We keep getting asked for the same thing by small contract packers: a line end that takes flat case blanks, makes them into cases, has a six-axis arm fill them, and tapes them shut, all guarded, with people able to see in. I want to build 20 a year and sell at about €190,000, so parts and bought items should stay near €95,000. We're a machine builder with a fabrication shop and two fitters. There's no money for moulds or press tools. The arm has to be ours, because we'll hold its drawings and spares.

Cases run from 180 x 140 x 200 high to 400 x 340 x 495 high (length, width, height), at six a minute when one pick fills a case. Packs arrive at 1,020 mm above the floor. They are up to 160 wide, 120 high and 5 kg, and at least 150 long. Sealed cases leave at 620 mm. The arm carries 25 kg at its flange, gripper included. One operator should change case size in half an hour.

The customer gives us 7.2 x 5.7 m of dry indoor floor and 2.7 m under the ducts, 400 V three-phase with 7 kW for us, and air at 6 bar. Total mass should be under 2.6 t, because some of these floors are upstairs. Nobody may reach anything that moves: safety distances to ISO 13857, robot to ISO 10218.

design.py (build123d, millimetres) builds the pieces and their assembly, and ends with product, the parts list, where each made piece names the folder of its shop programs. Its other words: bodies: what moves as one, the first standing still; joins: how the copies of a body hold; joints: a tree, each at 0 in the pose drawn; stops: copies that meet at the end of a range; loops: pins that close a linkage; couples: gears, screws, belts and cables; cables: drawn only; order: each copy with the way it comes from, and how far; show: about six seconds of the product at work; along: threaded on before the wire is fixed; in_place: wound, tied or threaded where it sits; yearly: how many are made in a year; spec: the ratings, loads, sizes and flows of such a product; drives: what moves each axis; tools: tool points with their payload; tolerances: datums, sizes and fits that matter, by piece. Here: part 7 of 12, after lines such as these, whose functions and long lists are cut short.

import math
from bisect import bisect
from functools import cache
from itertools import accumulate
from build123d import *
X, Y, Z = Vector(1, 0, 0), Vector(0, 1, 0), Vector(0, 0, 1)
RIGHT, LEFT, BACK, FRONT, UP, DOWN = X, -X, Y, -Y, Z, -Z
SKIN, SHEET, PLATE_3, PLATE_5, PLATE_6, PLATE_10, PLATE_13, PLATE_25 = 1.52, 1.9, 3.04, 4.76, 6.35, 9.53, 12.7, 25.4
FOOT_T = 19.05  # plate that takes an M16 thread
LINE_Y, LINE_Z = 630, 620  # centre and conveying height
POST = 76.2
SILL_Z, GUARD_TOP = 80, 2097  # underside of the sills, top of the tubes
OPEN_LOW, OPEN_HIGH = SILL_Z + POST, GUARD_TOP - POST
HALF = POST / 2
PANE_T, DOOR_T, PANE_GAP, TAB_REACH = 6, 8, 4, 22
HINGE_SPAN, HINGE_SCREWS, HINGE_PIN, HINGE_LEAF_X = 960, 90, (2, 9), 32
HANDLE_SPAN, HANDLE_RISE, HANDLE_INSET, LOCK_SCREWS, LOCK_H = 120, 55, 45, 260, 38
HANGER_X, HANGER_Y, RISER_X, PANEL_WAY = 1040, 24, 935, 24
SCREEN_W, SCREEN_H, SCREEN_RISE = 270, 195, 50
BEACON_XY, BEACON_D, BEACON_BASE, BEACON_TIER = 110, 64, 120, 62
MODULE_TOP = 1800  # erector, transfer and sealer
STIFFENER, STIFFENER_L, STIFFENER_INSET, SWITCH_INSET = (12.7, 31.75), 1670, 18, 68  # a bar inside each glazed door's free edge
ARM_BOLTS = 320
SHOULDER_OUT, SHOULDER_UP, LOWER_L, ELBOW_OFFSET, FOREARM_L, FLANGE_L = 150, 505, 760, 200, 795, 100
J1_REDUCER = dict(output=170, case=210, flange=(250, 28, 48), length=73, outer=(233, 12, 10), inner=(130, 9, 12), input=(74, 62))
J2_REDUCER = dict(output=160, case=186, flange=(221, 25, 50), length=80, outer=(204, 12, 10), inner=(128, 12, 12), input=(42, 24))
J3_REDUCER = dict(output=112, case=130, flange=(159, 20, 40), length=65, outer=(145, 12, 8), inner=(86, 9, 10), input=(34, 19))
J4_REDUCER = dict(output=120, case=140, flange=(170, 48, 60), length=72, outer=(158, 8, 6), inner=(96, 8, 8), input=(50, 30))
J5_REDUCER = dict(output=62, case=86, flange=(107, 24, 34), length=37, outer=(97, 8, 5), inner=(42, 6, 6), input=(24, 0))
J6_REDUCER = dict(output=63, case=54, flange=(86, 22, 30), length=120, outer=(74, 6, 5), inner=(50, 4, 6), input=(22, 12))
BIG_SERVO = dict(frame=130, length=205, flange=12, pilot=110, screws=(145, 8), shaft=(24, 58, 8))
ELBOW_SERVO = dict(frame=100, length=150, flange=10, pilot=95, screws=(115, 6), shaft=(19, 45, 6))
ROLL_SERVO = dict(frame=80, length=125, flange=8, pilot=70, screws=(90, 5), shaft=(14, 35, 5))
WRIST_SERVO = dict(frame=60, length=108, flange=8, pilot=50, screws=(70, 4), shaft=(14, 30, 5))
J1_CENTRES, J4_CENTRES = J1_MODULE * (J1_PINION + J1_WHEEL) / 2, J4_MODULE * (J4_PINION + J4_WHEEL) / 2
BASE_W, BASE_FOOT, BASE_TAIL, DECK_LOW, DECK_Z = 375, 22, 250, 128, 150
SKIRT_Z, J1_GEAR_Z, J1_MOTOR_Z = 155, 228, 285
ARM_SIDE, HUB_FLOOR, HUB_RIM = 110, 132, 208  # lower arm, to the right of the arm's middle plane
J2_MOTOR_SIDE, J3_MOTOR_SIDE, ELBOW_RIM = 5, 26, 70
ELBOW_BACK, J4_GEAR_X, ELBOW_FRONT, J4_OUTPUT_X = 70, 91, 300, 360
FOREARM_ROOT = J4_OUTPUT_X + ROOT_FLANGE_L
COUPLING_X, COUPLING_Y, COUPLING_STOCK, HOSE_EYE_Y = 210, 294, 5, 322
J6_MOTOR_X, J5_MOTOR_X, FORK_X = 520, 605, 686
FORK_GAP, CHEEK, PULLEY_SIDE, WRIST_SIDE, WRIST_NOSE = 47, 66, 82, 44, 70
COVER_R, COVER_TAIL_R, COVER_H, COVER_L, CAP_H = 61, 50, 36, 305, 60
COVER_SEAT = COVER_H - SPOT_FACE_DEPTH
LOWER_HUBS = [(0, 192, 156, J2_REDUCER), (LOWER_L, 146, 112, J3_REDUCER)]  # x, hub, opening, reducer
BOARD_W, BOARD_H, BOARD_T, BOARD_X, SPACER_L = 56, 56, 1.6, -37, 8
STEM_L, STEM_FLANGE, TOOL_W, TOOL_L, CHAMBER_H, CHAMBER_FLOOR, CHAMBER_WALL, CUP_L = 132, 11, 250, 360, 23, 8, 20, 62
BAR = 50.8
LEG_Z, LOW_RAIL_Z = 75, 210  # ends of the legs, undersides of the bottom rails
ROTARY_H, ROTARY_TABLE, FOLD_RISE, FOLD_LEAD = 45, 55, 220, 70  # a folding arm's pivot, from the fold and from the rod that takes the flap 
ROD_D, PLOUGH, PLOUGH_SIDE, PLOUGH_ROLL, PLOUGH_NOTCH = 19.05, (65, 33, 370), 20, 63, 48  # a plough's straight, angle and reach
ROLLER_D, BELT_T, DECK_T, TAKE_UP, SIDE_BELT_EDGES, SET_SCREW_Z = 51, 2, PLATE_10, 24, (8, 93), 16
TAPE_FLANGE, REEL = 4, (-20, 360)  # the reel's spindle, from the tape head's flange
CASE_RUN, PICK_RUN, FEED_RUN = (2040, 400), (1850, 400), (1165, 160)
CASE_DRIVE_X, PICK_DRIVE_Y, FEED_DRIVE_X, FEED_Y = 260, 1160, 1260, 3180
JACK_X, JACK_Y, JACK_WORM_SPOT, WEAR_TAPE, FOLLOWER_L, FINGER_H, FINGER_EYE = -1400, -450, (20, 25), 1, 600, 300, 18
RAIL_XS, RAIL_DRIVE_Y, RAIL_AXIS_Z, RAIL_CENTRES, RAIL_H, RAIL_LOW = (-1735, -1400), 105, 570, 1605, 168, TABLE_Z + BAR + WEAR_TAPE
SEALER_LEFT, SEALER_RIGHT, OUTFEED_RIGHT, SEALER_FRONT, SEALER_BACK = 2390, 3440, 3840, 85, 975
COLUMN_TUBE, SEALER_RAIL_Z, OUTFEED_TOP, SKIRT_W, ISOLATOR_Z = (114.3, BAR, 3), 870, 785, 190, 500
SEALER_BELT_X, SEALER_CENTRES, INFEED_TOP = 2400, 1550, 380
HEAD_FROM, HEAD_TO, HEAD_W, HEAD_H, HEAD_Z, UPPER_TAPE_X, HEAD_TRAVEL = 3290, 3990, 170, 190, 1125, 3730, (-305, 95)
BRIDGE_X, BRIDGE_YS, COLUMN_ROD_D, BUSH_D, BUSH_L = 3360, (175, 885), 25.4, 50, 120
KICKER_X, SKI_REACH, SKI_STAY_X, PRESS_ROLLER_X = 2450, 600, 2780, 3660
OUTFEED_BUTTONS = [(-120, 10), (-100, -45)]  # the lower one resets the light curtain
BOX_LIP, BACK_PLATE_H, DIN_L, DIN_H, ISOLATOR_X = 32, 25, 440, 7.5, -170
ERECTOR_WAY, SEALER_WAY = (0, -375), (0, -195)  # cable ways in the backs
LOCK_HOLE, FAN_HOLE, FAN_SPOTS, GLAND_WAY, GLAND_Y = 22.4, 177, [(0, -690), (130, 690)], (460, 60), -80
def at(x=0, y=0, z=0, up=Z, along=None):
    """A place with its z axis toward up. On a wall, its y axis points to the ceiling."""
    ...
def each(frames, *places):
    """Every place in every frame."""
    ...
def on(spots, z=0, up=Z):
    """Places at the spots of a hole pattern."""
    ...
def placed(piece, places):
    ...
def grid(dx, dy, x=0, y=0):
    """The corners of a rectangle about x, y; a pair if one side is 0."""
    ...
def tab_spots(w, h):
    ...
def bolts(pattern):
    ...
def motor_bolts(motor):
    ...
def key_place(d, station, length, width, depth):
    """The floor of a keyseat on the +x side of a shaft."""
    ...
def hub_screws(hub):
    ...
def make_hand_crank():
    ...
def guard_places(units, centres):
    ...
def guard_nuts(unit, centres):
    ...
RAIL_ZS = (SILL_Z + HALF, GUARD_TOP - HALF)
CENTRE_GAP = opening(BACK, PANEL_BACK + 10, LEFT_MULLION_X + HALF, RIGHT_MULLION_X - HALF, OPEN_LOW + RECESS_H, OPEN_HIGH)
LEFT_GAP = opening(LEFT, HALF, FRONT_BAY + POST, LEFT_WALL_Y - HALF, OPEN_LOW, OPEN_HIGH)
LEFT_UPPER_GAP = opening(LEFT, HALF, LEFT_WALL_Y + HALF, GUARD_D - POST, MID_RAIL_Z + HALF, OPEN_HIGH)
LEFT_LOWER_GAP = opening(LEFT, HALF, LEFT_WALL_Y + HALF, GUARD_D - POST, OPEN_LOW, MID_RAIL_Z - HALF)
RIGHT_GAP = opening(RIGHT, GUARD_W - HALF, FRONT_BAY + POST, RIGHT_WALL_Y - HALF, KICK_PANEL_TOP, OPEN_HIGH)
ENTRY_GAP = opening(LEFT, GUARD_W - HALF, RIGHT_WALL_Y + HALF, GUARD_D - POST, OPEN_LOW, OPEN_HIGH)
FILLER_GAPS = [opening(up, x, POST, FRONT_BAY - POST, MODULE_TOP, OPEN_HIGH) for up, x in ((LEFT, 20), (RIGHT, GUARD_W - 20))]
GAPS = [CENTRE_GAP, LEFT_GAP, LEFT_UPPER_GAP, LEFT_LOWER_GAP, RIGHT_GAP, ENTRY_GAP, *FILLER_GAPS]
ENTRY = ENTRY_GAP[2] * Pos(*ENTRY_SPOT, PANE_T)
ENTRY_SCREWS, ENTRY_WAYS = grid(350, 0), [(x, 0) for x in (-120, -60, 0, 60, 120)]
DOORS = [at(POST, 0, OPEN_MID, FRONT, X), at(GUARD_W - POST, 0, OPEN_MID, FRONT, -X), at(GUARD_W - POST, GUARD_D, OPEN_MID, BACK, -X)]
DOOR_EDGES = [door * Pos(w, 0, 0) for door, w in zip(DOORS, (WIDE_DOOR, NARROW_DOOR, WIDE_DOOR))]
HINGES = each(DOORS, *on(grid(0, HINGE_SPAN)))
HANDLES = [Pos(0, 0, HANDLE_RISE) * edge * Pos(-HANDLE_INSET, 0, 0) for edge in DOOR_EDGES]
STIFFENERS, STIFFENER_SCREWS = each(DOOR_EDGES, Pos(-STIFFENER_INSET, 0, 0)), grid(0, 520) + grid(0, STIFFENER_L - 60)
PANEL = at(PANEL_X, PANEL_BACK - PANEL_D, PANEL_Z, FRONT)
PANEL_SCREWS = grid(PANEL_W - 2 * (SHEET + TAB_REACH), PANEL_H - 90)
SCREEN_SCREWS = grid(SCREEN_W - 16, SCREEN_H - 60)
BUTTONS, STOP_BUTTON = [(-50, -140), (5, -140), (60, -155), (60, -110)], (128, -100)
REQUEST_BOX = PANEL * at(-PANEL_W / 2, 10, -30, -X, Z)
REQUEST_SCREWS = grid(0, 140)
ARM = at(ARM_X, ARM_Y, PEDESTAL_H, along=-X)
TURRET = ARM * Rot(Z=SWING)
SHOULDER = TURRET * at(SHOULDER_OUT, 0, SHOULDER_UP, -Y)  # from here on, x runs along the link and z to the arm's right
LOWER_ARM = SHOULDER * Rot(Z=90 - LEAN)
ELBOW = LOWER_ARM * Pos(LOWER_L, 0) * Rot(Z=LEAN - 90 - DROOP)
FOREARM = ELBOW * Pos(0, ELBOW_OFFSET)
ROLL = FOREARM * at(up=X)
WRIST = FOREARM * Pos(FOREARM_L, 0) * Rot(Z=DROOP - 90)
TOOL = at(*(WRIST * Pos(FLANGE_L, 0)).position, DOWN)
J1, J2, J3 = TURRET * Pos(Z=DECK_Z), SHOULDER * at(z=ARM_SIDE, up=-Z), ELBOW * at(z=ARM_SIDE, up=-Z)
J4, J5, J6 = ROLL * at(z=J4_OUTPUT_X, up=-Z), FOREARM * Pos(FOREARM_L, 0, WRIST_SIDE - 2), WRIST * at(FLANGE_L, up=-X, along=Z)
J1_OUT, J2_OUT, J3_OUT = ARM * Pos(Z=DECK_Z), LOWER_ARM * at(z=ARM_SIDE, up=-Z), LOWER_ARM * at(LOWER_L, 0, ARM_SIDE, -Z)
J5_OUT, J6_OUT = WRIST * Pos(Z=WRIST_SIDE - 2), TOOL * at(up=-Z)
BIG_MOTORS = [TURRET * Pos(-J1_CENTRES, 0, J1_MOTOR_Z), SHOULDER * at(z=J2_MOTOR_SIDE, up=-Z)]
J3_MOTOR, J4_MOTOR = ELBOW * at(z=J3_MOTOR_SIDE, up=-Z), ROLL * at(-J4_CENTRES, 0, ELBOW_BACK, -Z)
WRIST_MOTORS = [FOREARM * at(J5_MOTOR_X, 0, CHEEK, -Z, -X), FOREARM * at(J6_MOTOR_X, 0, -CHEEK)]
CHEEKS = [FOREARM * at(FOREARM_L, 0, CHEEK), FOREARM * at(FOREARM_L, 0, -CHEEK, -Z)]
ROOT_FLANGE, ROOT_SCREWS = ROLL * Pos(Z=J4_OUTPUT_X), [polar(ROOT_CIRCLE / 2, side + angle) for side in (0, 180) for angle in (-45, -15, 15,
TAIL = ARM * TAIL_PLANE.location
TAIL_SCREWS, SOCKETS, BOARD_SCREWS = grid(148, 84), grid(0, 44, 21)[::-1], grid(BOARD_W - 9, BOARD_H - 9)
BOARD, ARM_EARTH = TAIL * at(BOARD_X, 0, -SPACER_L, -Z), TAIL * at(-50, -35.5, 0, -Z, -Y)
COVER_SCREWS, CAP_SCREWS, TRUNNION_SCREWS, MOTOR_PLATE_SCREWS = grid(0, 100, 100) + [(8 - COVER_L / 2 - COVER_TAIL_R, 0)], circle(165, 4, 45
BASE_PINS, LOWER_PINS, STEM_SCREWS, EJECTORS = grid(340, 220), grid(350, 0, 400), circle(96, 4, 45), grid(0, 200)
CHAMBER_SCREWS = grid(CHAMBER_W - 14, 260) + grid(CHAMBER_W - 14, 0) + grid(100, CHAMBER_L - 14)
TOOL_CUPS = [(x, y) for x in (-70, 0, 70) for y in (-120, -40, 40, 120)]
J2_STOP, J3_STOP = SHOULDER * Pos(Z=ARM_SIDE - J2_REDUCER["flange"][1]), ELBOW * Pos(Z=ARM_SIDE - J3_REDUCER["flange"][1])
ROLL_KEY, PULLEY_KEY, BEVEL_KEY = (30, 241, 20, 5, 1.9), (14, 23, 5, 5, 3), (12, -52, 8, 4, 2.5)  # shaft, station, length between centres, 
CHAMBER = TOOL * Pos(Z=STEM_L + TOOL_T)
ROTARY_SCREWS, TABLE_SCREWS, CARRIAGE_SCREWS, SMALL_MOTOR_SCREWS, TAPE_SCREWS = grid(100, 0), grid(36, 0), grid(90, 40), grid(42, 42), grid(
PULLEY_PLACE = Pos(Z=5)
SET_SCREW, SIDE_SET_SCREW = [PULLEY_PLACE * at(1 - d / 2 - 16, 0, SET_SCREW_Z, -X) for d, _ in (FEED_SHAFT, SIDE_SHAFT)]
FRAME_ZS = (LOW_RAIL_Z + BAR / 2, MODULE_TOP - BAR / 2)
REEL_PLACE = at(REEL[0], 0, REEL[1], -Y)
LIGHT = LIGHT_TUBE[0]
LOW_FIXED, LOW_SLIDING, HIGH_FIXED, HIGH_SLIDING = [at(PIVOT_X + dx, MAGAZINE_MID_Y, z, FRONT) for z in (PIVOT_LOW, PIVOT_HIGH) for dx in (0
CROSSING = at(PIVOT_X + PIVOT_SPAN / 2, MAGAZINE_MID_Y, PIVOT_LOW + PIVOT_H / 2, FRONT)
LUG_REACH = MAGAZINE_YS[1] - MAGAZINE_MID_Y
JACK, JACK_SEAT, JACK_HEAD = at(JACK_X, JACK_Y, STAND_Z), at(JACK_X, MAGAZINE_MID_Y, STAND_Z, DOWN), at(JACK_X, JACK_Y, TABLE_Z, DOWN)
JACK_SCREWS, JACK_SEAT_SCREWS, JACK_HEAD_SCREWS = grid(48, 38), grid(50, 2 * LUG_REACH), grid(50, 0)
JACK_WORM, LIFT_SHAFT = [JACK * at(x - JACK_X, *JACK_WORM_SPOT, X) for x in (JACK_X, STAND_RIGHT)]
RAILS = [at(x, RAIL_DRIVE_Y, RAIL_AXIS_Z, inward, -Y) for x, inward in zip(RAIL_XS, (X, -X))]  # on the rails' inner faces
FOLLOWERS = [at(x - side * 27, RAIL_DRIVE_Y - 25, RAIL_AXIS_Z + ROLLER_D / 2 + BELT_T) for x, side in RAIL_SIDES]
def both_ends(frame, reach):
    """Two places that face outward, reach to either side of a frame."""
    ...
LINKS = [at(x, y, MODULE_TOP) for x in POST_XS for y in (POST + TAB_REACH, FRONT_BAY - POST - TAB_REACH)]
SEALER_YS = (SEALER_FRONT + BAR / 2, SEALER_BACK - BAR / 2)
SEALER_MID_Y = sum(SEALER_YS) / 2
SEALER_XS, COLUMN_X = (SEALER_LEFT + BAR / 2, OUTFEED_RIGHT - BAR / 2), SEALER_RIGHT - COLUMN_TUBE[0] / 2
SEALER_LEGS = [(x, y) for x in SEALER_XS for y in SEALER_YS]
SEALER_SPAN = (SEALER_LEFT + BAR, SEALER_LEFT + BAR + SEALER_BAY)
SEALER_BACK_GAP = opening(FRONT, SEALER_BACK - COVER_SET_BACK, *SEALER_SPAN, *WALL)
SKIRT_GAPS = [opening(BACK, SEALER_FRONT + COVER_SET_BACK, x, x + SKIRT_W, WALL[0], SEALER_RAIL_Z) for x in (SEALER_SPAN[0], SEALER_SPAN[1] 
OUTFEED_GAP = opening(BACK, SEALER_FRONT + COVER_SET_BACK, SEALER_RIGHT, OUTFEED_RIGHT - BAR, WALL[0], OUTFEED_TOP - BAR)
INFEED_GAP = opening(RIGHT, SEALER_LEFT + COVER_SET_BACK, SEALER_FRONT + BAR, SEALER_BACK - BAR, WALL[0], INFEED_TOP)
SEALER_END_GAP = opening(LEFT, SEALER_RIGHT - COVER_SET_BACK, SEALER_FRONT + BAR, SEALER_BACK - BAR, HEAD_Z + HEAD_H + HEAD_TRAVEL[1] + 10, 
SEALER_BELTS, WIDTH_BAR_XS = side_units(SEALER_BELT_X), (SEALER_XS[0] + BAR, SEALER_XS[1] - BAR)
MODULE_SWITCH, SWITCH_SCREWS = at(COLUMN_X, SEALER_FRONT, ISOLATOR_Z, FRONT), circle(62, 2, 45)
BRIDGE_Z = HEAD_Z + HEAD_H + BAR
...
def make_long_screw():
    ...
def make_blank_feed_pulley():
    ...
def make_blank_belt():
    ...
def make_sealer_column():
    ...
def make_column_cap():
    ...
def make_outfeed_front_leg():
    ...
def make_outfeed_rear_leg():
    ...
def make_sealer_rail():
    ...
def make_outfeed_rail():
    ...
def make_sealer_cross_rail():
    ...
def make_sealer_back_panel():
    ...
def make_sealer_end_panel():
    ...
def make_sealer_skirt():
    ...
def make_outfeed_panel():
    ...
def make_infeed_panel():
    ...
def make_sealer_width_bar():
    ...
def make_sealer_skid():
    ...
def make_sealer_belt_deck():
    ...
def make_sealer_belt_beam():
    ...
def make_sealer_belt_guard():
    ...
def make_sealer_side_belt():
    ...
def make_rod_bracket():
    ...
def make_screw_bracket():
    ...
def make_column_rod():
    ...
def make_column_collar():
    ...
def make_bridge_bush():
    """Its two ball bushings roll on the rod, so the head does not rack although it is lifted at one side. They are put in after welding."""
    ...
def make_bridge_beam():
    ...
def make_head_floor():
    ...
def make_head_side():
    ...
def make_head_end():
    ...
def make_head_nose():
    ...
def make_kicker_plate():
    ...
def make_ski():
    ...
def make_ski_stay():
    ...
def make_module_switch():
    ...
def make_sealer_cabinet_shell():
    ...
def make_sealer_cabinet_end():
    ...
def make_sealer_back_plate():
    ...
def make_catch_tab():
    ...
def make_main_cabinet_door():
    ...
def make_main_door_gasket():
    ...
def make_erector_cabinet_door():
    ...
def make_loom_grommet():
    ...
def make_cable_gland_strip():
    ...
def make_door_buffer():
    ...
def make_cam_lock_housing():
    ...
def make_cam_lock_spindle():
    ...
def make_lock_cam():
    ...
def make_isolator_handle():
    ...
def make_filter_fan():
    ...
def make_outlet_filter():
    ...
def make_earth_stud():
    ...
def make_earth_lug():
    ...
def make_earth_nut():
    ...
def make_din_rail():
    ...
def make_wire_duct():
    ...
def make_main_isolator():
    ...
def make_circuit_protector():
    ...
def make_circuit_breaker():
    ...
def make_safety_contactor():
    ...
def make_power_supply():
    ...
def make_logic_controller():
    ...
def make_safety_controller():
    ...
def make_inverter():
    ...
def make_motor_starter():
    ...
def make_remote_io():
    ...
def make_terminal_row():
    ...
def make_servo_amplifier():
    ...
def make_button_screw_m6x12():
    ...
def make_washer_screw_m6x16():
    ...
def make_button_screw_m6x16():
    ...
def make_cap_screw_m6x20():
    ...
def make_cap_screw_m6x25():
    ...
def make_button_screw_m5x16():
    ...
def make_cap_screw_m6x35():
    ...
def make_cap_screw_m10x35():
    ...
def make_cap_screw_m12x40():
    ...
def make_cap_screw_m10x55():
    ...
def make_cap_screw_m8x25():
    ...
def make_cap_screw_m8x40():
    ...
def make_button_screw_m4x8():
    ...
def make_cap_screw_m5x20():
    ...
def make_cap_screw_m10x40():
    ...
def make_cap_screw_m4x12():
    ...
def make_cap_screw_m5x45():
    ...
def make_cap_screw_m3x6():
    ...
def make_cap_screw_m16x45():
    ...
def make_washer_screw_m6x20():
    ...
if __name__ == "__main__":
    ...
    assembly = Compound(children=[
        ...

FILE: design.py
        *placed(make_blank_feed_pulley(), each(RAILS, PULLEY_PLACE)),  # Blank feed pulley
        *placed(make_set_screw_m6x16(), each(RAILS, SET_SCREW)),  # Set screw M6x16, thread lock
        *placed(make_short_idler_pin(), each(RAILS, Pos(RAIL_CENTRES, 0))),  # Short idler pin
        *placed(make_short_idler(), each(RAILS, Pos(RAIL_CENTRES, 0))),  # Short idler
        *placed(make_lock_nut_m12(), each(RAILS, at(RAIL_CENTRES, 0, -PLATE_3, -Z))),  # Lock nut M12
        *placed(make_blank_belt(), RAILS),  # Blank belt
        *placed(make_rod_collar(), both_ends(LOW_FIXED, LUG_REACH + PLATE_10 / 2 + 0.1) + both_ends(CROSSING, LUG_REACH - 39.9 + PLATE_10)),  # Rod collar
        *placed(make_rod_collar(), both_ends(HIGH_FIXED, LUG_REACH + PLATE_10 / 2 + 0.1)),  # Rod collar
        *placed(make_rivet_nut(), each([JACK_SEAT], *on(JACK_SEAT_SCREWS))),  # Rivet nut
        *placed(make_rivet_nut(), each([JACK_HEAD], *on(JACK_HEAD_SCREWS))),  # Rivet nut
        JACK_SEAT * make_jack_seat(),  # Jack seat-1
        JACK * make_jack_housing(),  # Jack housing-1
        JACK_WORM * make_jack_worm(),  # Jack worm-1
        JACK_HEAD * make_jack_spindle(),  # Jack spindle-1
        *placed(make_button_screw_m6x16(), each([JACK], *on(JACK_SCREWS, -PLATE_5, -Z))),  # Button screw M6x16, lock patch
        JACK_WORM * Pos(Z=38) * make_jack_coupling(),  # Jack coupling-1
        *placed(make_cap_screw_m6x20(), each([JACK_SEAT], *on(JACK_SEAT_SCREWS, PLATE_5))),  # Cap screw M6x20, thread lock
        *placed(make_cap_screw_m6x25(), each([JACK_HEAD], *on(JACK_HEAD_SCREWS, 10))),  # Cap screw M6x25, thread lock
        LIFT_SHAFT * Pos(Z=35) * make_lift_shaft(),  # Lift shaft-1
        LIFT_SHAFT * at(z=17) * Rot(Z=90) * make_hand_crank(),  # Hand crank-3
        FOLLOWERS[0] * Pos(0, -FOLLOWER_L / 2) * make_follower_foot(),  # Follower foot-1
        FOLLOWERS[0] * Pos(0, -LIGHT / 2, FOOT_T) * make_follower_post(),  # Follower post-1
        FOLLOWERS[1] * Pos(0, -FOLLOWER_L / 2) * make_follower_foot(),  # Follower foot-2
        FOLLOWERS[1] * Pos(0, -LIGHT / 2, FOOT_T) * make_follower_post(),  # Follower post-2
        *placed(make_frame_post(), on(SEALER_LEGS[:2], LEG_Z)),  # Frame post
        *placed(make_sealer_rail(), [at(SEALER_SPAN[0], y, z, X) for z in FRAME_ZS for y in SEALER_YS] + [at(SEALER_SPAN[0], SEALER_YS[0], SEALER_RAIL_Z + BAR / 2, X)]),  # Sealer rail
        *placed(make_sealer_column(), [at(COLUMN_X, y, LOW_RAIL_Z) for y in SEALER_YS]),  # Sealer column
        *placed(make_outfeed_rail(), [at(SEALER_RIGHT, y, FRAME_ZS[0], X) for y in SEALER_YS] + [at(SEALER_RIGHT, SEALER_YS[0], OUTFEED_TOP - BAR / 2, X)]),  # Outfeed rail
        at(*SEALER_LEGS[2], LEG_Z) * make_outfeed_front_leg(),  # Outfeed front leg-1
        at(*SEALER_LEGS[3], LEG_Z) * make_outfeed_rear_leg(),  # Outfeed rear leg-1
        *placed(make_sealer_cross_rail(), [at(x, SEALER_FRONT + BAR, z, Y) for z, xs in zip(FRAME_ZS, (SEALER_XS, (SEALER_XS[0], SEALER_RIGHT - BAR / 2))) for x in xs]),  # Sealer cross rail
        *placed(make_foot_plate(), on(SEALER_LEGS, LEG_Z - FOOT_T)),  # Foot plate
        *placed(make_post_cap(), [at(*spot, top - PLATE_3) for spot, top in zip(SEALER_LEGS, (MODULE_TOP, MODULE_TOP, OUTFEED_TOP, LINE_Z - PLATE_6))]),  # Post cap
        *placed(make_column_cap(), [at(COLUMN_X, y, MODULE_TOP - PLATE_3) for y in SEALER_YS]),  # Column cap
        *placed(make_link_plate(), each(LINKS[2:], Pos(42, 0))),  # Link plate
        *placed(make_sealer_width_bar(), [at(x, SEALER_MID_Y, LINE_Z - DECK_T, DOWN) for x in WIDTH_BAR_XS]),  # Sealer width bar
        at(CASE_DRIVE_X + CASE_RUN[0] + 845, LINE_Y, LINE_Z - DECK_T) * make_sealer_skid(),  # Sealer skid-1
        *placed(make_rod_bracket(), [at(BRIDGE_X, BRIDGE_YS[0], BRACKET_ZS[0])] + [at(BRIDGE_X, BRIDGE_YS[1], z, along=-X) for z in BRACKET_ZS]),  # Rod bracket
        at(BRIDGE_X, BRIDGE_YS[0], BRACKET_ZS[1]) * make_screw_bracket(),  # Screw bracket-1
        SEALER_BACK_GAP[2] * make_sealer_back_panel(),  # Sealer back panel-1
        SEALER_END_GAP[2] * make_sealer_end_panel(),  # Sealer end panel-1
        *placed(make_sealer_skirt(), [gap[2] for gap in SKIRT_GAPS]),  # Sealer skirt
        OUTFEED_GAP[2] * make_outfeed_panel(),  # Outfeed panel-1
        INFEED_GAP[2] * make_infeed_panel(),  # Infeed panel-1
        CABINETS[2] * make_sealer_cabinet_shell(),  # Sealer cabinet shell-1
        SEALER_FACE * at(up=-Z, along=-X) * make_sealer_back_plate(),  # Sealer back plate-1
        PLATE_EARTHS[2] * make_earth_stud(),  # Earth stud-3
        CATCHES[2] * at(-CATCH_REACH, up=-Z) * make_catch_tab(),  # Catch tab-3
        *placed(make_sealer_cabinet_end(), [CABINET_TOPS[2], CABINET_FLOORS[2]]),  # Sealer cabinet end
        CATCHES[4] * Pos(Z=-PLATE_6) * make_pane_tab(),  # Pane tab-61
        *placed(make_levelling_foot(), on(SEALER_LEGS)),  # Levelling foot
        at(COLUMN_X, SEALER_FRONT + BAR, ISOLATOR_Z, BACK) * make_lead_grommet(),  # Lead grommet-2
        *placed(make_rivet_nut(), each([MODULE_SWITCH], *on(SWITCH_SCREWS))),  # Rivet nut
        MODULE_SWITCH * make_module_switch(),  # Module switch-1
        *placed(make_cap_screw_m6x35(), each([MODULE_SWITCH], *on(SWITCH_SCREWS, 21))),  # Cap screw M6x35, thread lock
        OUTFEED_GAP[2] * at(*OUTFEED_BUTTONS[0], 0, -Z) * make_push_button(),  # Push button-1
        OUTFEED_GAP[2] * Pos(*OUTFEED_BUTTONS[0], SKIN) * make_button_nut(),  # Button nut-1
        SEALER_BELTS[0] * make_sealer_belt_deck(),  # Sealer belt deck-1
        SEALER_BELTS[0] * at(40, 0, BAR, X, -Y) * make_sealer_belt_beam(),  # Sealer belt beam-1
        *placed(make_rivet_nut(), guard_nuts(SEALER_BELTS[0], SEALER_CENTRES)),  # Rivet nut
        SEALER_BELTS[0] * at(z=-DECK_T, up=-Z) * make_side_belt_gearmotor(),  # Side belt gearmotor-3
        SEALER_BELTS[0] * at(z=-DECK_T, up=-Z) * make_side_belt_motor_shaft(),  # Side belt motor shaft-3
        *placed(make_button_screw_m5x16(), each([SEALER_BELTS[0]], *on(SMALL_MOTOR_SCREWS))),  # Button screw M5x16, lock patch
        SEALER_BELTS[0] * PULLEY_PLACE * make_side_belt_pulley(),  # Side belt pulley-3
        SEALER_BELTS[0] * SIDE_SET_SCREW * make_set_screw_m6x16(),  # Set screw M6x16, thread lock-5
        SEALER_BELTS[0] * Pos(SEALER_CENTRES, 0) * make_side_idler_pin(),  # Side idler pin-3
        SEALER_BELTS[0] * Pos(SEALER_CENTRES, 0) * make_side_idler(),  # Side idler-3
        SEALER_BELTS[0] * make_sealer_side_belt(),  # Sealer side belt-1
        SEALER_BELTS[0] * at(SEALER_CENTRES, 0, -DECK_T, -Z) * make_lock_nut_m12(),  # Lock nut M12-5
        guard_places(SEALER_BELTS, SEALER_CENTRES)[0] * make_sealer_belt_guard(),  # Sealer belt guard-1
        *placed(make_button_screw_m6x16(), each(guard_nuts(SEALER_BELTS[0], SEALER_CENTRES), Pos(Z=SKIN))),  # Button screw M6x16, lock patch
        SEALER_BELTS[1] * make_sealer_belt_deck(),  # Sealer belt deck-2
        SEALER_BELTS[1] * at(40, 0, BAR, X, -Y) * make_sealer_belt_beam(),  # Sealer belt beam-2
        *placed(make_rivet_nut(), guard_nuts(SEALER_BELTS[1], SEALER_CENTRES)),  # Rivet nut
        SEALER_BELTS[1] * at(z=-DECK_T, up=-Z) * make_side_belt_gearmotor(),  # Side belt gearmotor-4
        SEALER_BELTS[1] * at(z=-DECK_T, up=-Z) * make_side_belt_motor_shaft(),  # Side belt motor shaft-4
        *placed(make_button_screw_m5x16(), each([SEALER_BELTS[1]], *on(SMALL_MOTOR_SCREWS))),  # Button screw M5x16, lock patch
        SEALER_BELTS[1] * PULLEY_PLACE * make_side_belt_pulley(),  # Side belt pulley-4
        SEALER_BELTS[1] * SIDE_SET_SCREW * make_set_screw_m6x16(),  # Set screw M6x16, thread lock-6
        SEALER_BELTS[1] * Pos(SEALER_CENTRES, 0) * make_side_idler_pin(),  # Side idler pin-4
        SEALER_BELTS[1] * Pos(SEALER_CENTRES, 0) * make_side_idler(),  # Side idler-4
        SEALER_BELTS[1] * make_sealer_side_belt(),  # Sealer side belt-2
        SEALER_BELTS[1] * at(SEALER_CENTRES, 0, -DECK_T, -Z) * make_lock_nut_m12(),  # Lock nut M12-6
        guard_places(SEALER_BELTS, SEALER_CENTRES)[1] * make_sealer_belt_guard(),  # Sealer belt guard-2
        *placed(make_button_screw_m6x16(), each(guard_nuts(SEALER_BELTS[1], SEALER_CENTRES), Pos(Z=SKIN))),  # Button screw M6x16, lock patch
        *placed(make_clamp_lever(), [at(x, unit.position.Y, LINE_Z - DECK_T - PLATE_3, DOWN, -Y) for x in WIDTH_BAR_XS for unit in SEALER_BELTS]),  # Clamp lever
        UPPER_TAPE * make_head_floor(),  # Head floor-1
        *placed(make_head_side(), [at((HEAD_FROM + HEAD_TO) / 2, y, HEAD_Z + (HEAD_H + PLATE_6) / 2, FRONT) for y in (LINE_Y - HEAD_W / 2 + PLATE_3, LINE_Y + HEAD_W / 2)]),  # Head side
        at(HEAD_TO, LINE_Y, HEAD_Z + (HEAD_H + PLATE_6) / 2, LEFT) * make_head_end(),  # Head end-1
        at(BRIDGE_X, BRIDGE_YS[0] + BUSH_D / 2, BRIDGE_Z, Y) * make_bridge_beam(),  # Bridge beam-1
        at(NOSE_FROM, LINE_Y, BRIDGE_Z, X) * make_head_nose(),  # Head nose-1
        KICKER * Pos(Z=-PLATE_6) * make_kicker_plate(),  # Kicker plate-1
        *placed(make_rod_foot(), [at(x, LINE_Y, SKI_TOP) for x in (NOSE_FROM + 40, SKI_STAY_X)]),  # Rod foot
        at(SKI_STAY_X, LINE_Y + PLATE_10 / 2, (SKI_TOP + HEAD_Z + ROD_D) / 2, FRONT) * make_ski_stay(),  # Ski stay-1
        at(KICKER_X + FOLD_LEAD + ROD_D / 2, LINE_Y, SKI_TOP, -Y, -Z) * make_ski(),  # Ski-1
        *placed(make_plough(), [at(HEAD_FROM, LINE_Y + side * PLOUGH_SIDE, HEAD_Z + ROD_D / 2, along=-X) * Rot(X=90 + side * PLOUGH_ROLL) for side in (1, -1)]),  # Plough
        at(HEIGHT_SCREW.position.X, HEIGHT_SCREW.position.Y, BRIDGE_Z, along=-Y) * make_nut_lug(),  # Nut lug-1
        *placed(make_bridge_bush(), [at(BRIDGE_X, y, BRIDGE_Z - BUSH_L / 2) for y in BRIDGE_YS]),  # Bridge bush
        at(HEIGHT_SCREW.position.X, HEIGHT_SCREW.position.Y, BRIDGE_Z) * make_lead_nut(),  # Lead nut-3
        KICKER * make_rotary_actuator(),  # Rotary actuator-4
        KICKER * make_rotary_table(),  # Rotary table-4
        *placed(make_button_screw_m6x16(), each([KICKER], *on(ROTARY_SCREWS, -PLATE_6, -Z))),  # Button screw M6x16, lock patch
        KICKER * Pos(Z=ROTARY_TABLE) * make_folding_arm(),  # Folding arm-2
        *placed(make_button_screw_m6x12(), each([KICKER], *on(TABLE_SCREWS, ROTARY_TABLE + PLATE_6))),  # Button screw M6x12, lock patch
        UPPER_TAPE * make_tape_head(),  # Tape head-2
        UPPER_TAPE * REEL_PLACE * make_reel_hub(),  # Reel hub-2
        *placed(make_button_screw_m6x12(), each([UPPER_TAPE], *on(TAPE_SCREWS, TAPE_FLANGE))),  # Button screw M6x12, lock patch
        UPPER_TAPE * REEL_PLACE * make_tape_roll(),  # Tape roll-2

        *placed(make_short_idler_pin(), PRESS_ROLLERS),  # Short idler pin
        *placed(make_short_idler(), PRESS_ROLLERS),  # Short idler
        *placed(make_lock_nut_m12(), each(PRESS_ROLLERS, at(z=-PLATE_6, up=-Z))),  # Lock nut M12
        *placed(make_column_rod(), [at(BRIDGE_X, y, BRACKET_ZS[0] - 15) for y in BRIDGE_YS]),  # Column rod
        *placed(make_column_collar(), [place for y in BRIDGE_YS for place in (at(BRIDGE_X, y, BRACKET_ZS[0], DOWN), at(BRIDGE_X, y, BRACKET_ZS[1] + PLATE_13))]),  # Column collar
        HEIGHT_SCREW * at(z=-PLATE_13 - 0.1, up=-Z) * make_screw_collar(),  # Screw collar-5
        HEIGHT_SCREW * Pos(Z=35) * make_long_screw(),  # Long screw-2
        HEIGHT_SCREW * make_screw_collar(),  # Screw collar-6
        HEIGHT_SCREW * at(z=17, along=-Y) * make_hand_crank(),  # Hand crank-4
        *placed(make_button_screw_m6x12(), each(LINKS, Pos(Z=PLATE_3))),  # Button screw M6x12, lock patch
        SHOULDER * make_turret(),  # Turret-1
        J1 * make_j1_reducer_case(),  # J1 reducer case-1
        J1_OUT * make_j1_reducer_output(),  # J1 reducer output-1
        J1 * make_j1_reducer_input(),  # J1 reducer input-1
        TURRET * Pos(Z=J1_GEAR_Z) * make_j1_centre_gear(),  # J1 centre gear-1
        *placed(make_cap_screw_m10x35(), each([J1], *on(bolts(J1_REDUCER["outer"]), J1_REDUCER["flange"][1], -Z))),  # Cap screw M10x35, thread lock
        ARM * make_arm_base(),  # Arm base-1
        ARM * Pos(Z=DECK_Z - 9) * make_j1_sleeve_seal(),  # J1 sleeve seal-1
        *placed(make_cap_screw_m12x40(), each([ARM], *on(bolts(J1_REDUCER["inner"]), DECK_LOW, -Z))),  # Cap screw M12x40, thread lock
        TURRET * make_j1_cable_sleeve(),  # J1 cable sleeve-1
        BIG_MOTORS[0] * make_big_servo_stator(),  # Big servo stator-1
        BIG_MOTORS[0] * make_big_servo_rotor(),  # Big servo rotor-1
        TURRET * Pos(-J1_CENTRES, 0, J1_GEAR_Z) * make_j1_pinion(),  # J1 pinion-1
        J2 * make_j2_reducer_case(),  # J2 reducer case-1
        J2_OUT * make_j2_reducer_output(),  # J2 reducer output-1
        J2 * make_j2_reducer_input(),  # J2 reducer input-1
        *placed(make_cap_screw_m10x55(), each([J2_STOP], *on(bolts(J2_REDUCER["outer"]), PLATE_10))),  # Cap screw M10x55, thread lock
        J2_STOP * make_j2_stop(),  # J2 stop-1
        BIG_MOTORS[1] * make_big_servo_stator(),  # Big servo stator-2
        BIG_MOTORS[1] * make_big_servo_rotor(),  # Big servo rotor-2
        *placed(make_cap_screw_m8x25(), each(BIG_MOTORS, *on(motor_bolts(BIG_SERVO), BIG_SERVO["flange"]))),  # Cap screw M8x25, thread lock
        LOWER_ARM * make_lower_arm(),  # Lower arm-1
        *placed(make_cap_screw_m12x40(), each([J2_OUT], *on(bolts(J2_REDUCER["inner"]), ARM_SIDE - HUB_FLOOR, -Z))),  # Cap screw M12x40, thread lock
        ELBOW * make_elbow_housing(),  # Elbow housing-1
        J3 * make_j3_reducer_case(),  # J3 reducer case-1
        J3_OUT * make_j3_reducer_output(),  # J3 reducer output-1
        J3 * make_j3_reducer_input(),  # J3 reducer input-1
        *placed(make_cap_screw_m8x40(), each([J3_STOP], *on(bolts(J3_REDUCER["outer"]), PLATE_6))),  # Cap screw M8x40, thread lock
        J3_STOP * make_j3_stop(),  # J3 stop-1
        J3_MOTOR * make_elbow_servo_stator(),  # Elbow servo stator-1
        J3_MOTOR * make_elbow_servo_rotor(),  # Elbow servo rotor-1
        *placed(make_cap_screw_m6x20(), each([J3_MOTOR], *on(motor_bolts(ELBOW_SERVO), ELBOW_SERVO["flange"]))),  # Cap screw M6x20, thread lock
        ELBOW * Pos(Z=SKIN / 2 - ELBOW_RIM - CAP_H) * make_motor_cap(),  # Motor cap-1
        *placed(make_button_screw_m4x8(), each([ELBOW], *on(CAP_SCREWS, -ELBOW_RIM - SKIN, -Z))),  # Button screw M4x8, lock patch
        ELBOW * at(COUPLING_X, COUPLING_Y, 0, Y, X) * make_tool_coupling(),  # Tool coupling-1
        ROLL * Pos(Z=ELBOW_BACK) * make_tail_bearing_outer(),  # Tail bearing outer-1
        ROLL * Pos(Z=ELBOW_BACK) * make_tail_bearing_inner(),  # Tail bearing inner-1
        ROLL * Pos(Z=ELBOW_BACK - 2) * make_j4_hollow_shaft(),  # J4 hollow shaft-1
        ROLL * Pos(Z=ELBOW_BACK - 2) * key_place(*ROLL_KEY).location * make_roll_shaft_key(),  # Roll shaft key-1
        ROLL * Pos(Z=J4_GEAR_X) * make_j4_gear(),  # J4 gear-1
        J4_MOTOR * make_roll_servo_stator(),  # Roll servo stator-1
        J4_MOTOR * make_roll_servo_rotor(),  # Roll servo rotor-1
        ROLL * Pos(-J4_CENTRES, 0, J4_GEAR_X) * make_j4_pinion(),  # J4 pinion-1
        *placed(make_cap_screw_m5x20(), each([J4_MOTOR], *on(motor_bolts(ROLL_SERVO), ROLL_SERVO["flange"]))),  # Cap screw M5x20, thread lock
        *placed(make_cap_screw_m10x40(), each([J3_OUT], *on(bolts(J3_REDUCER["inner"]), ARM_SIDE - HUB_FLOOR, -Z))),  # Cap screw M10x40, thread lock
        LOWER_ARM * Pos(Z=HUB_RIM) * make_shoulder_cover(),  # Shoulder cover-1
        LOWER_ARM * Pos(LOWER_L, 0, HUB_RIM) * make_elbow_cover(),  # Elbow cover-1
        *placed(make_button_screw_m4x8(), [LOWER_ARM * Pos(hub[0] + x, y, HUB_RIM + PLATE_3) for hub in LOWER_HUBS for x, y in hub_screws(hub)]),  # Button screw M4x8, lock patch
        FOREARM * make_forearm(),  # Forearm-1
        ROLL * Pos(Z=FOREARM_ROOT) * make_j4_cable_sleeve(),  # J4 cable sleeve-1
        J4 * make_j4_circular_spline(),  # J4 circular spline-1
        J4 * make_j4_flexspline(),  # J4 flexspline-1
        J4 * make_j4_wave_generator(),  # J4 wave generator-1
        ROOT_FLANGE * make_forearm_flange(),  # Forearm flange-1
        WRIST * make_wrist_housing(),  # Wrist housing-1
        J5 * make_j5_circular_spline(),  # J5 circular spline-1
        J5_OUT * make_j5_flexspline(),  # J5 flexspline-1
        J5 * make_j5_wave_generator(),  # J5 wave generator-1
        *placed(make_cap_screw_m5x20(), each([J5], *on(bolts(J5_REDUCER["outer"]), J5_REDUCER["flange"][2]))),  # Cap screw M5x20, thread lock
        *placed(make_cap_screw_m6x20(), each([J5_OUT], *on(bolts(J5_REDUCER["inner"]), -8, -Z))),  # Cap screw M6x20, thread lock
        J6 * make_j6_gearbox_case(),  # J6 gearbox case-1
        J6_OUT * make_tool_flange(),  # Tool flange-1
        CHEEKS[1] * Pos(Z=-CHEEK) * make_j6_gearbox_input(),  # J6 gearbox input-1
        *placed(make_cap_screw_m5x20(), each([J6], *on(bolts(J6_REDUCER["outer"]), J6_REDUCER["flange"][1], -Z))),  # Cap screw M5x20, thread lock
        WRIST * Pos(Z=-WRIST_SIDE) * make_wrist_bearing_outer(),  # Wrist bearing outer-1
        WRIST * Pos(Z=-WRIST_SIDE) * make_wrist_bearing_inner(),  # Wrist bearing inner-1
        CHEEKS[1] * make_wrist_trunnion(),  # Wrist trunnion-1
        *placed(make_shaft_bearing_outer(), each(CHEEKS[1:], Pos(Z=0), Pos(Z=-34))),  # Shaft bearing outer
        *placed(make_shaft_bearing_inner(), each(CHEEKS[1:], Pos(Z=0), Pos(Z=-34))),  # Shaft bearing inner
        CHEEKS[1] * make_j6_cross_shaft(),  # J6 cross shaft-1
        CHEEKS[1] * key_place(*PULLEY_KEY).location * make_cross_shaft_key(),  # Cross shaft key-1
        CHEEKS[1] * key_place(*BEVEL_KEY).location * make_gearbox_input_key(),  # Gearbox input key-1
        *placed(make_cap_screw_m5x20(), each(CHEEKS[1:], *on(TRUNNION_SCREWS, 8))),  # Cap screw M5x20, thread lock
        WRIST_MOTORS[0] * make_wrist_servo_stator(),  # Wrist servo stator-1
        WRIST_MOTORS[0] * make_wrist_servo_rotor(),  # Wrist servo rotor-1
        WRIST_MOTORS[0] * at(up=-Z) * make_motor_plate(),  # Motor plate-1
        *placed(make_cap_screw_m4x12(), each(WRIST_MOTORS[:1], *on(motor_bolts(WRIST_SERVO), -PLATE_5, -Z))),  # Cap screw M4x12, thread lock
        WRIST_MOTORS[1] * make_wrist_servo_stator(),  # Wrist servo stator-2
        WRIST_MOTORS[1] * make_wrist_servo_rotor(),  # Wrist servo rotor-2
        WRIST_MOTORS[1] * at(up=-Z) * make_motor_plate(),  # Motor plate-2
        *placed(make_cap_screw_m4x12(), each(WRIST_MOTORS[1:], *on(motor_bolts(WRIST_SERVO), -PLATE_5, -Z))),  # Cap screw M4x12, thread lock
        *placed(make_button_screw_m5x16(), each(WRIST_MOTORS, *on(MOTOR_PLATE_SCREWS, -PLATE_5, -Z))),  # Button screw M5x16, lock patch
        *placed(make_timing_pulley(), each(WRIST_MOTORS, at(z=CHEEK - PULLEY_SIDE, up=-Z))),  # Timing pulley
        *placed(make_timing_pulley(), each(CHEEKS, Pos(Z=PULLEY_SIDE - CHEEK))),  # Timing pulley
        FOREARM * Pos(J5_MOTOR_X, 0, PULLEY_SIDE) * make_j5_belt(),  # J5 belt-1
        FOREARM * at(J6_MOTOR_X, 0, -PULLEY_SIDE, -Z) * make_j6_belt(),  # J6 belt-1
        *placed(make_cap_screw_m6x25(), each([J4], *on(bolts(J4_REDUCER["outer"]), J4_REDUCER["flange"][1], -Z))),  # Cap screw M6x25, thread lock
        *placed(make_belt_cover(), each(CHEEKS, Pos(-COVER_L / 2, 0))),  # Belt cover
        *placed(make_cap_screw_m5x45(), each(each(CHEEKS, Pos(-COVER_L / 2, 0)), *on(COVER_SCREWS, COVER_SEAT))),  # Cap screw M5x45, thread lock
        TAIL * make_connector_plate(),  # Connector plate-1
        ARM_EARTH * make_earth_stud(),  # Earth stud-4
        ARM_EARTH * make_earth_lug(),  # Earth lug-1
        ARM_EARTH * Pos(Z=4) * make_earth_nut(),  # Earth nut-1
        *placed(make_harness_socket(), each([TAIL], *on(SOCKETS, PLATE_5))),  # Harness socket
        *placed(make_board_spacer(), each([BOARD], *on(BOARD_SCREWS, -SPACER_L))),  # Board spacer
        BOARD * make_brake_board(),  # Brake board-1
        *placed(make_cap_screw_m3x6(), each([BOARD], *on(BOARD_SCREWS, BOARD_T))),  # Cap screw M3x6, thread lock
        *placed(make_button_screw_m5x16(), each([TAIL], *on(TAIL_SCREWS, PLATE_5))),  # Button screw M5x16, lock patch
        *placed(make_cap_screw_m16x45(), each([ARM], *on(grid(ARM_BOLTS, ARM_BOLTS), BASE_FOOT))),  # Cap screw M16x45, thread lock
        *placed(make_base_dowel(), each([ARM], *on(BASE_PINS[::3], -20))),  # Base dowel
        TOOL * Pos(25, 0, -6) * make_flange_dowel(),  # Flange dowel-1
        TOOL * make_tool_stem(),  # Tool stem-1
        *placed(make_cap_screw_m6x20(), each([TOOL], *on(bolts(J6_REDUCER["inner"]), 10))),  # Cap screw M6x20, thread lock
        CHAMBER * make_vacuum_chamber(),  # Vacuum chamber-1
        CHAMBER * make_chamber_seal(),  # Chamber seal-1
        TOOL * Pos(Z=STEM_L) * make_tool_plate(),  # Tool plate-1
        *placed(make_cap_screw_m6x35(), each([CHAMBER], *on(CHAMBER_SCREWS, CHAMBER_H))),  # Cap screw M6x35, thread lock
        *placed(make_suction_cup(), each([CHAMBER], *on(TOOL_CUPS, CHAMBER_H))),  # Suction cup
        *placed(make_vacuum_ejector(), each([TOOL], *on(EJECTORS, STEM_L, -Z))),  # Vacuum ejector
        CENTRE_GAP[2] * make_centre_pane(),  # Centre pane-1
        LEFT_GAP[2] * make_left_pane(),  # Left pane-1
        LEFT_UPPER_GAP[2] * make_left_upper_pane(),  # Left upper pane-1
        LEFT_LOWER_GAP[2] * make_left_lower_pane(),  # Left lower pane-1
        RIGHT_GAP[2] * make_right_pane(),  # Right pane-1
        ENTRY_GAP[2] * make_entry_pane(),  # Entry pane-1
        *placed(make_filler_pane(), [gap[2] for gap in FILLER_GAPS]),  # Filler pane
        *placed(make_washer_screw_m6x16(), [middle * spot for w, h, middle in GAPS for spot in on(tab_spots(w, h), PANE_T)]),  # Washer screw M6x16
        ENTRY * make_cable_entry(),  # Cable entry-1
        *placed(make_washer_screw_m6x16(), each([ENTRY], *on(ENTRY_SCREWS, -PANE_T, -Z))),  # Washer screw M6x16
        at(RISER_X, POST, RAIL_ZS[1], BACK) * make_panel_grommet(),  # Panel grommet-1
        at(HANGER_X, HANGER_Y, OPEN_HIGH, DOWN) * make_panel_grommet(),  # Panel grommet-2
        REQUEST_BOX * make_request_box(),  # Request box-1
        *placed(make_button_screw_m6x12(), each([REQUEST_BOX], *on(REQUEST_SCREWS, -SHEET, -Z))),  # Button screw M6x12, lock patch
        PANEL * make_operator_plate(),  # Operator plate-1
        PANEL * Pos(0, SCREEN_RISE, PLATE_3) * make_touch_panel(),  # Touch panel-1
        PANEL * Pos(0, SCREEN_RISE, PLATE_3) * make_touch_glass(),  # Touch glass-1
        *placed(make_button_screw_m4x8(), each([PANEL * Pos(0, SCREEN_RISE)], *on(SCREEN_SCREWS, 0, -Z))),  # Button screw M4x8, lock patch
        *placed(make_push_button(), each([PANEL], *on(BUTTONS, PLATE_3))),  # Push button
        PANEL * Pos(*STOP_BUTTON, PLATE_3) * make_stop_collar(),  # Stop collar-1
        PANEL * Pos(*STOP_BUTTON, PLATE_3 + 1.5) * make_emergency_stop_button(),  # Emergency stop button-1
        *placed(make_button_nut(), each([PANEL], *on(BUTTONS + [STOP_BUTTON], 0, -Z))),  # Button nut
        *placed(make_button_screw_m6x12(), each([PANEL], *on(PANEL_SCREWS, PLATE_3))),  # Button screw M6x12, lock patch
        *placed(make_wide_door(), DOORS[::2]),  # Wide door
        DOORS[1] * make_narrow_door(),  # Narrow door-1
        *placed(make_door_stiffener(), each(STIFFENERS, at(z=-DOOR_T - STIFFENER[1] / 2, up=Y))),  # Door stiffener
        *placed(make_hinge_post_leaf(), HINGES),  # Hinge post leaf
        *placed(make_hinge_door_leaf(), HINGES),  # Hinge door leaf
        *placed(make_washer_screw_m6x20(), each(HINGES, *on(grid(0, HINGE_SCREWS, -HALF), 7))),  # Washer screw M6x20
        *placed(make_washer_screw_m6x16(), each(HINGES, *on(grid(0, HINGE_SCREWS, HINGE_LEAF_X), -DOOR_T, -Z))),  # Washer screw M6x16
        *placed(make_lead_grommet(), each(DOOR_EDGES, at(HALF, 0, -POST, -Z))),  # Lead grommet
        *placed(make_door_interlock(), each(DOOR_EDGES, Pos(HALF, 0))),  # Door interlock
        *placed(make_washer_screw_m6x20(), each(DOOR_EDGES, *on(grid(0, LOCK_SCREWS, HALF), 7))),  # Washer screw M6x20
        *placed(make_lock_strike(), HANDLES),  # Lock strike
        *placed(make_door_handle(), each(HANDLES, Pos(Z=PLATE_3))),  # Door handle
        *placed(make_washer_screw_m6x20(), each(HANDLES, *on(grid(0, HANDLE_SPAN), -DOOR_T, -Z))),  # Washer screw M6x20
        at(BEACON_XY, BEACON_XY, GUARD_TOP + PLATE_3) * make_beacon_base(),  # Beacon base-1
        at(BEACON_XY, BEACON_XY, GUARD_TOP, DOWN) * make_button_nut(),  # Button nut-7
        at(BEACON_XY, BEACON_XY, GUARD_TOP + PLATE_3 + BEACON_BASE) * make_green_lamp(),  # Green lamp-1
        at(BEACON_XY, BEACON_XY, GUARD_TOP + PLATE_3 + BEACON_BASE + BEACON_TIER) * make_amber_lamp(),  # Amber lamp-1
        at(BEACON_XY, BEACON_XY, GUARD_TOP + PLATE_3 + BEACON_BASE + 2 * BEACON_TIER) * make_red_lamp(),  # Red lamp-1
        *placed(make_loom_grommet(), [face * Pos(*spot, -BACK_PLATE_H) for face, spot in ((ERECTOR_FACE, ERECTOR_WAY), (SEALER_FACE, SEALER_WAY))]),  # Loom grommet
        CABINET_FLOORS[0] * Pos(0, GLAND_Y) * make_cable_gland_strip(),  # Cable gland strip-1
        *placed(make_earth_lug(), PLATE_EARTHS),  # Earth lug
        *placed(make_earth_nut(), each(PLATE_EARTHS, Pos(Z=4))),  # Earth nut
        *placed(make_rivet_nut(), each(DIN_RAILS + DUCTS, *on(DIN_SCREWS)) + each([MAIN_FACE], *on(AMPLIFIER_SCREWS))),  # Rivet nut
        *placed(make_din_rail(), DIN_RAILS),  # DIN rail
        *placed(make_wire_duct(), DUCTS),  # Wire duct
        MAIN_FACE * make_servo_amplifier(),  # Servo amplifier-1
        *placed(make_button_screw_m6x16(), each(DIN_RAILS, *on(DIN_SCREWS, 1)) + each(DUCTS, *on(DIN_SCREWS, 2)) + each([MAIN_FACE], *on(AMPLIFIER_SCREWS, 3))),  # Button screw M6x16, lock patch
        *placed(make_main_isolator(), DEVICES["isolator"]),  # Main isolator
        *placed(make_circuit_breaker(), DEVICES["breaker"]),  # Circuit breaker
        *placed(make_safety_contactor(), DEVICES["contactor"]),  # Safety contactor
        *placed(make_power_supply(), DEVICES["supply"]),  # Power supply
        *placed(make_logic_controller(), DEVICES["logic"]),  # Logic controller
        *placed(make_safety_controller(), DEVICES["safety"]),  # Safety controller
        *placed(make_circuit_protector(), DEVICES["protector"]),  # Circuit protector
        *placed(make_inverter(), DEVICES["inverter"]),  # Inverter
        *placed(make_motor_starter(), DEVICES["starter"]),  # Motor starter
        *placed(make_remote_io(), DEVICES["remote"]),  # Remote IO
        *placed(make_terminal_row(), DEVICES["terminals"]),  # Terminal row
        *placed(make_door_buffer(), CATCHES[:3]),  # Door buffer
        *placed(make_door_catch(), CATCHES[3:]),  # Door catch
        DOOR_LEAVES[0] * make_main_cabinet_door(),  # Main cabinet door-1
        DOOR_LEAVES[0] * make_main_door_gasket(),  # Main door gasket-1
        DOOR_EARTHS[0] * make_earth_stud(),  # Earth stud-5
        DOOR_EARTHS[0] * make_earth_lug(),  # Earth lug-5
        DOOR_EARTHS[0] * Pos(Z=4) * make_earth_nut(),  # Earth nut-5
        ISOLATOR_HANDLE * make_isolator_handle(),  # Isolator handle-1
        ISOLATOR_HANDLE * at(z=-SKIN, up=-Z) * make_button_nut(),  # Button nut-8
        FANS[0] * make_filter_fan(),  # Filter fan-1
        FANS[1] * make_outlet_filter(),  # Outlet filter-1
        DOOR_GRIPS[0] * make_cam_lock_housing(),  # Cam lock housing-1
        LOCK_SPINDLES[0] * make_cam_lock_spindle(),  # Cam lock spindle-1
        DOOR_GRIPS[0] * at(z=-SKIN, up=-Z) * make_button_nut(),  # Button nut-9
        LOCK_SPINDLES[0] * Pos(Z=CAM_Z) * make_lock_cam(),  # Lock cam-1
        LOCK_SPINDLES[0] * at(z=CAM_Z - 4, up=-Z) * make_button_screw_m6x12(),  # Button screw M6x12, lock patch-49
        DOOR_LEAVES[1] * make_erector_cabinet_door(),  # Erector cabinet door-1
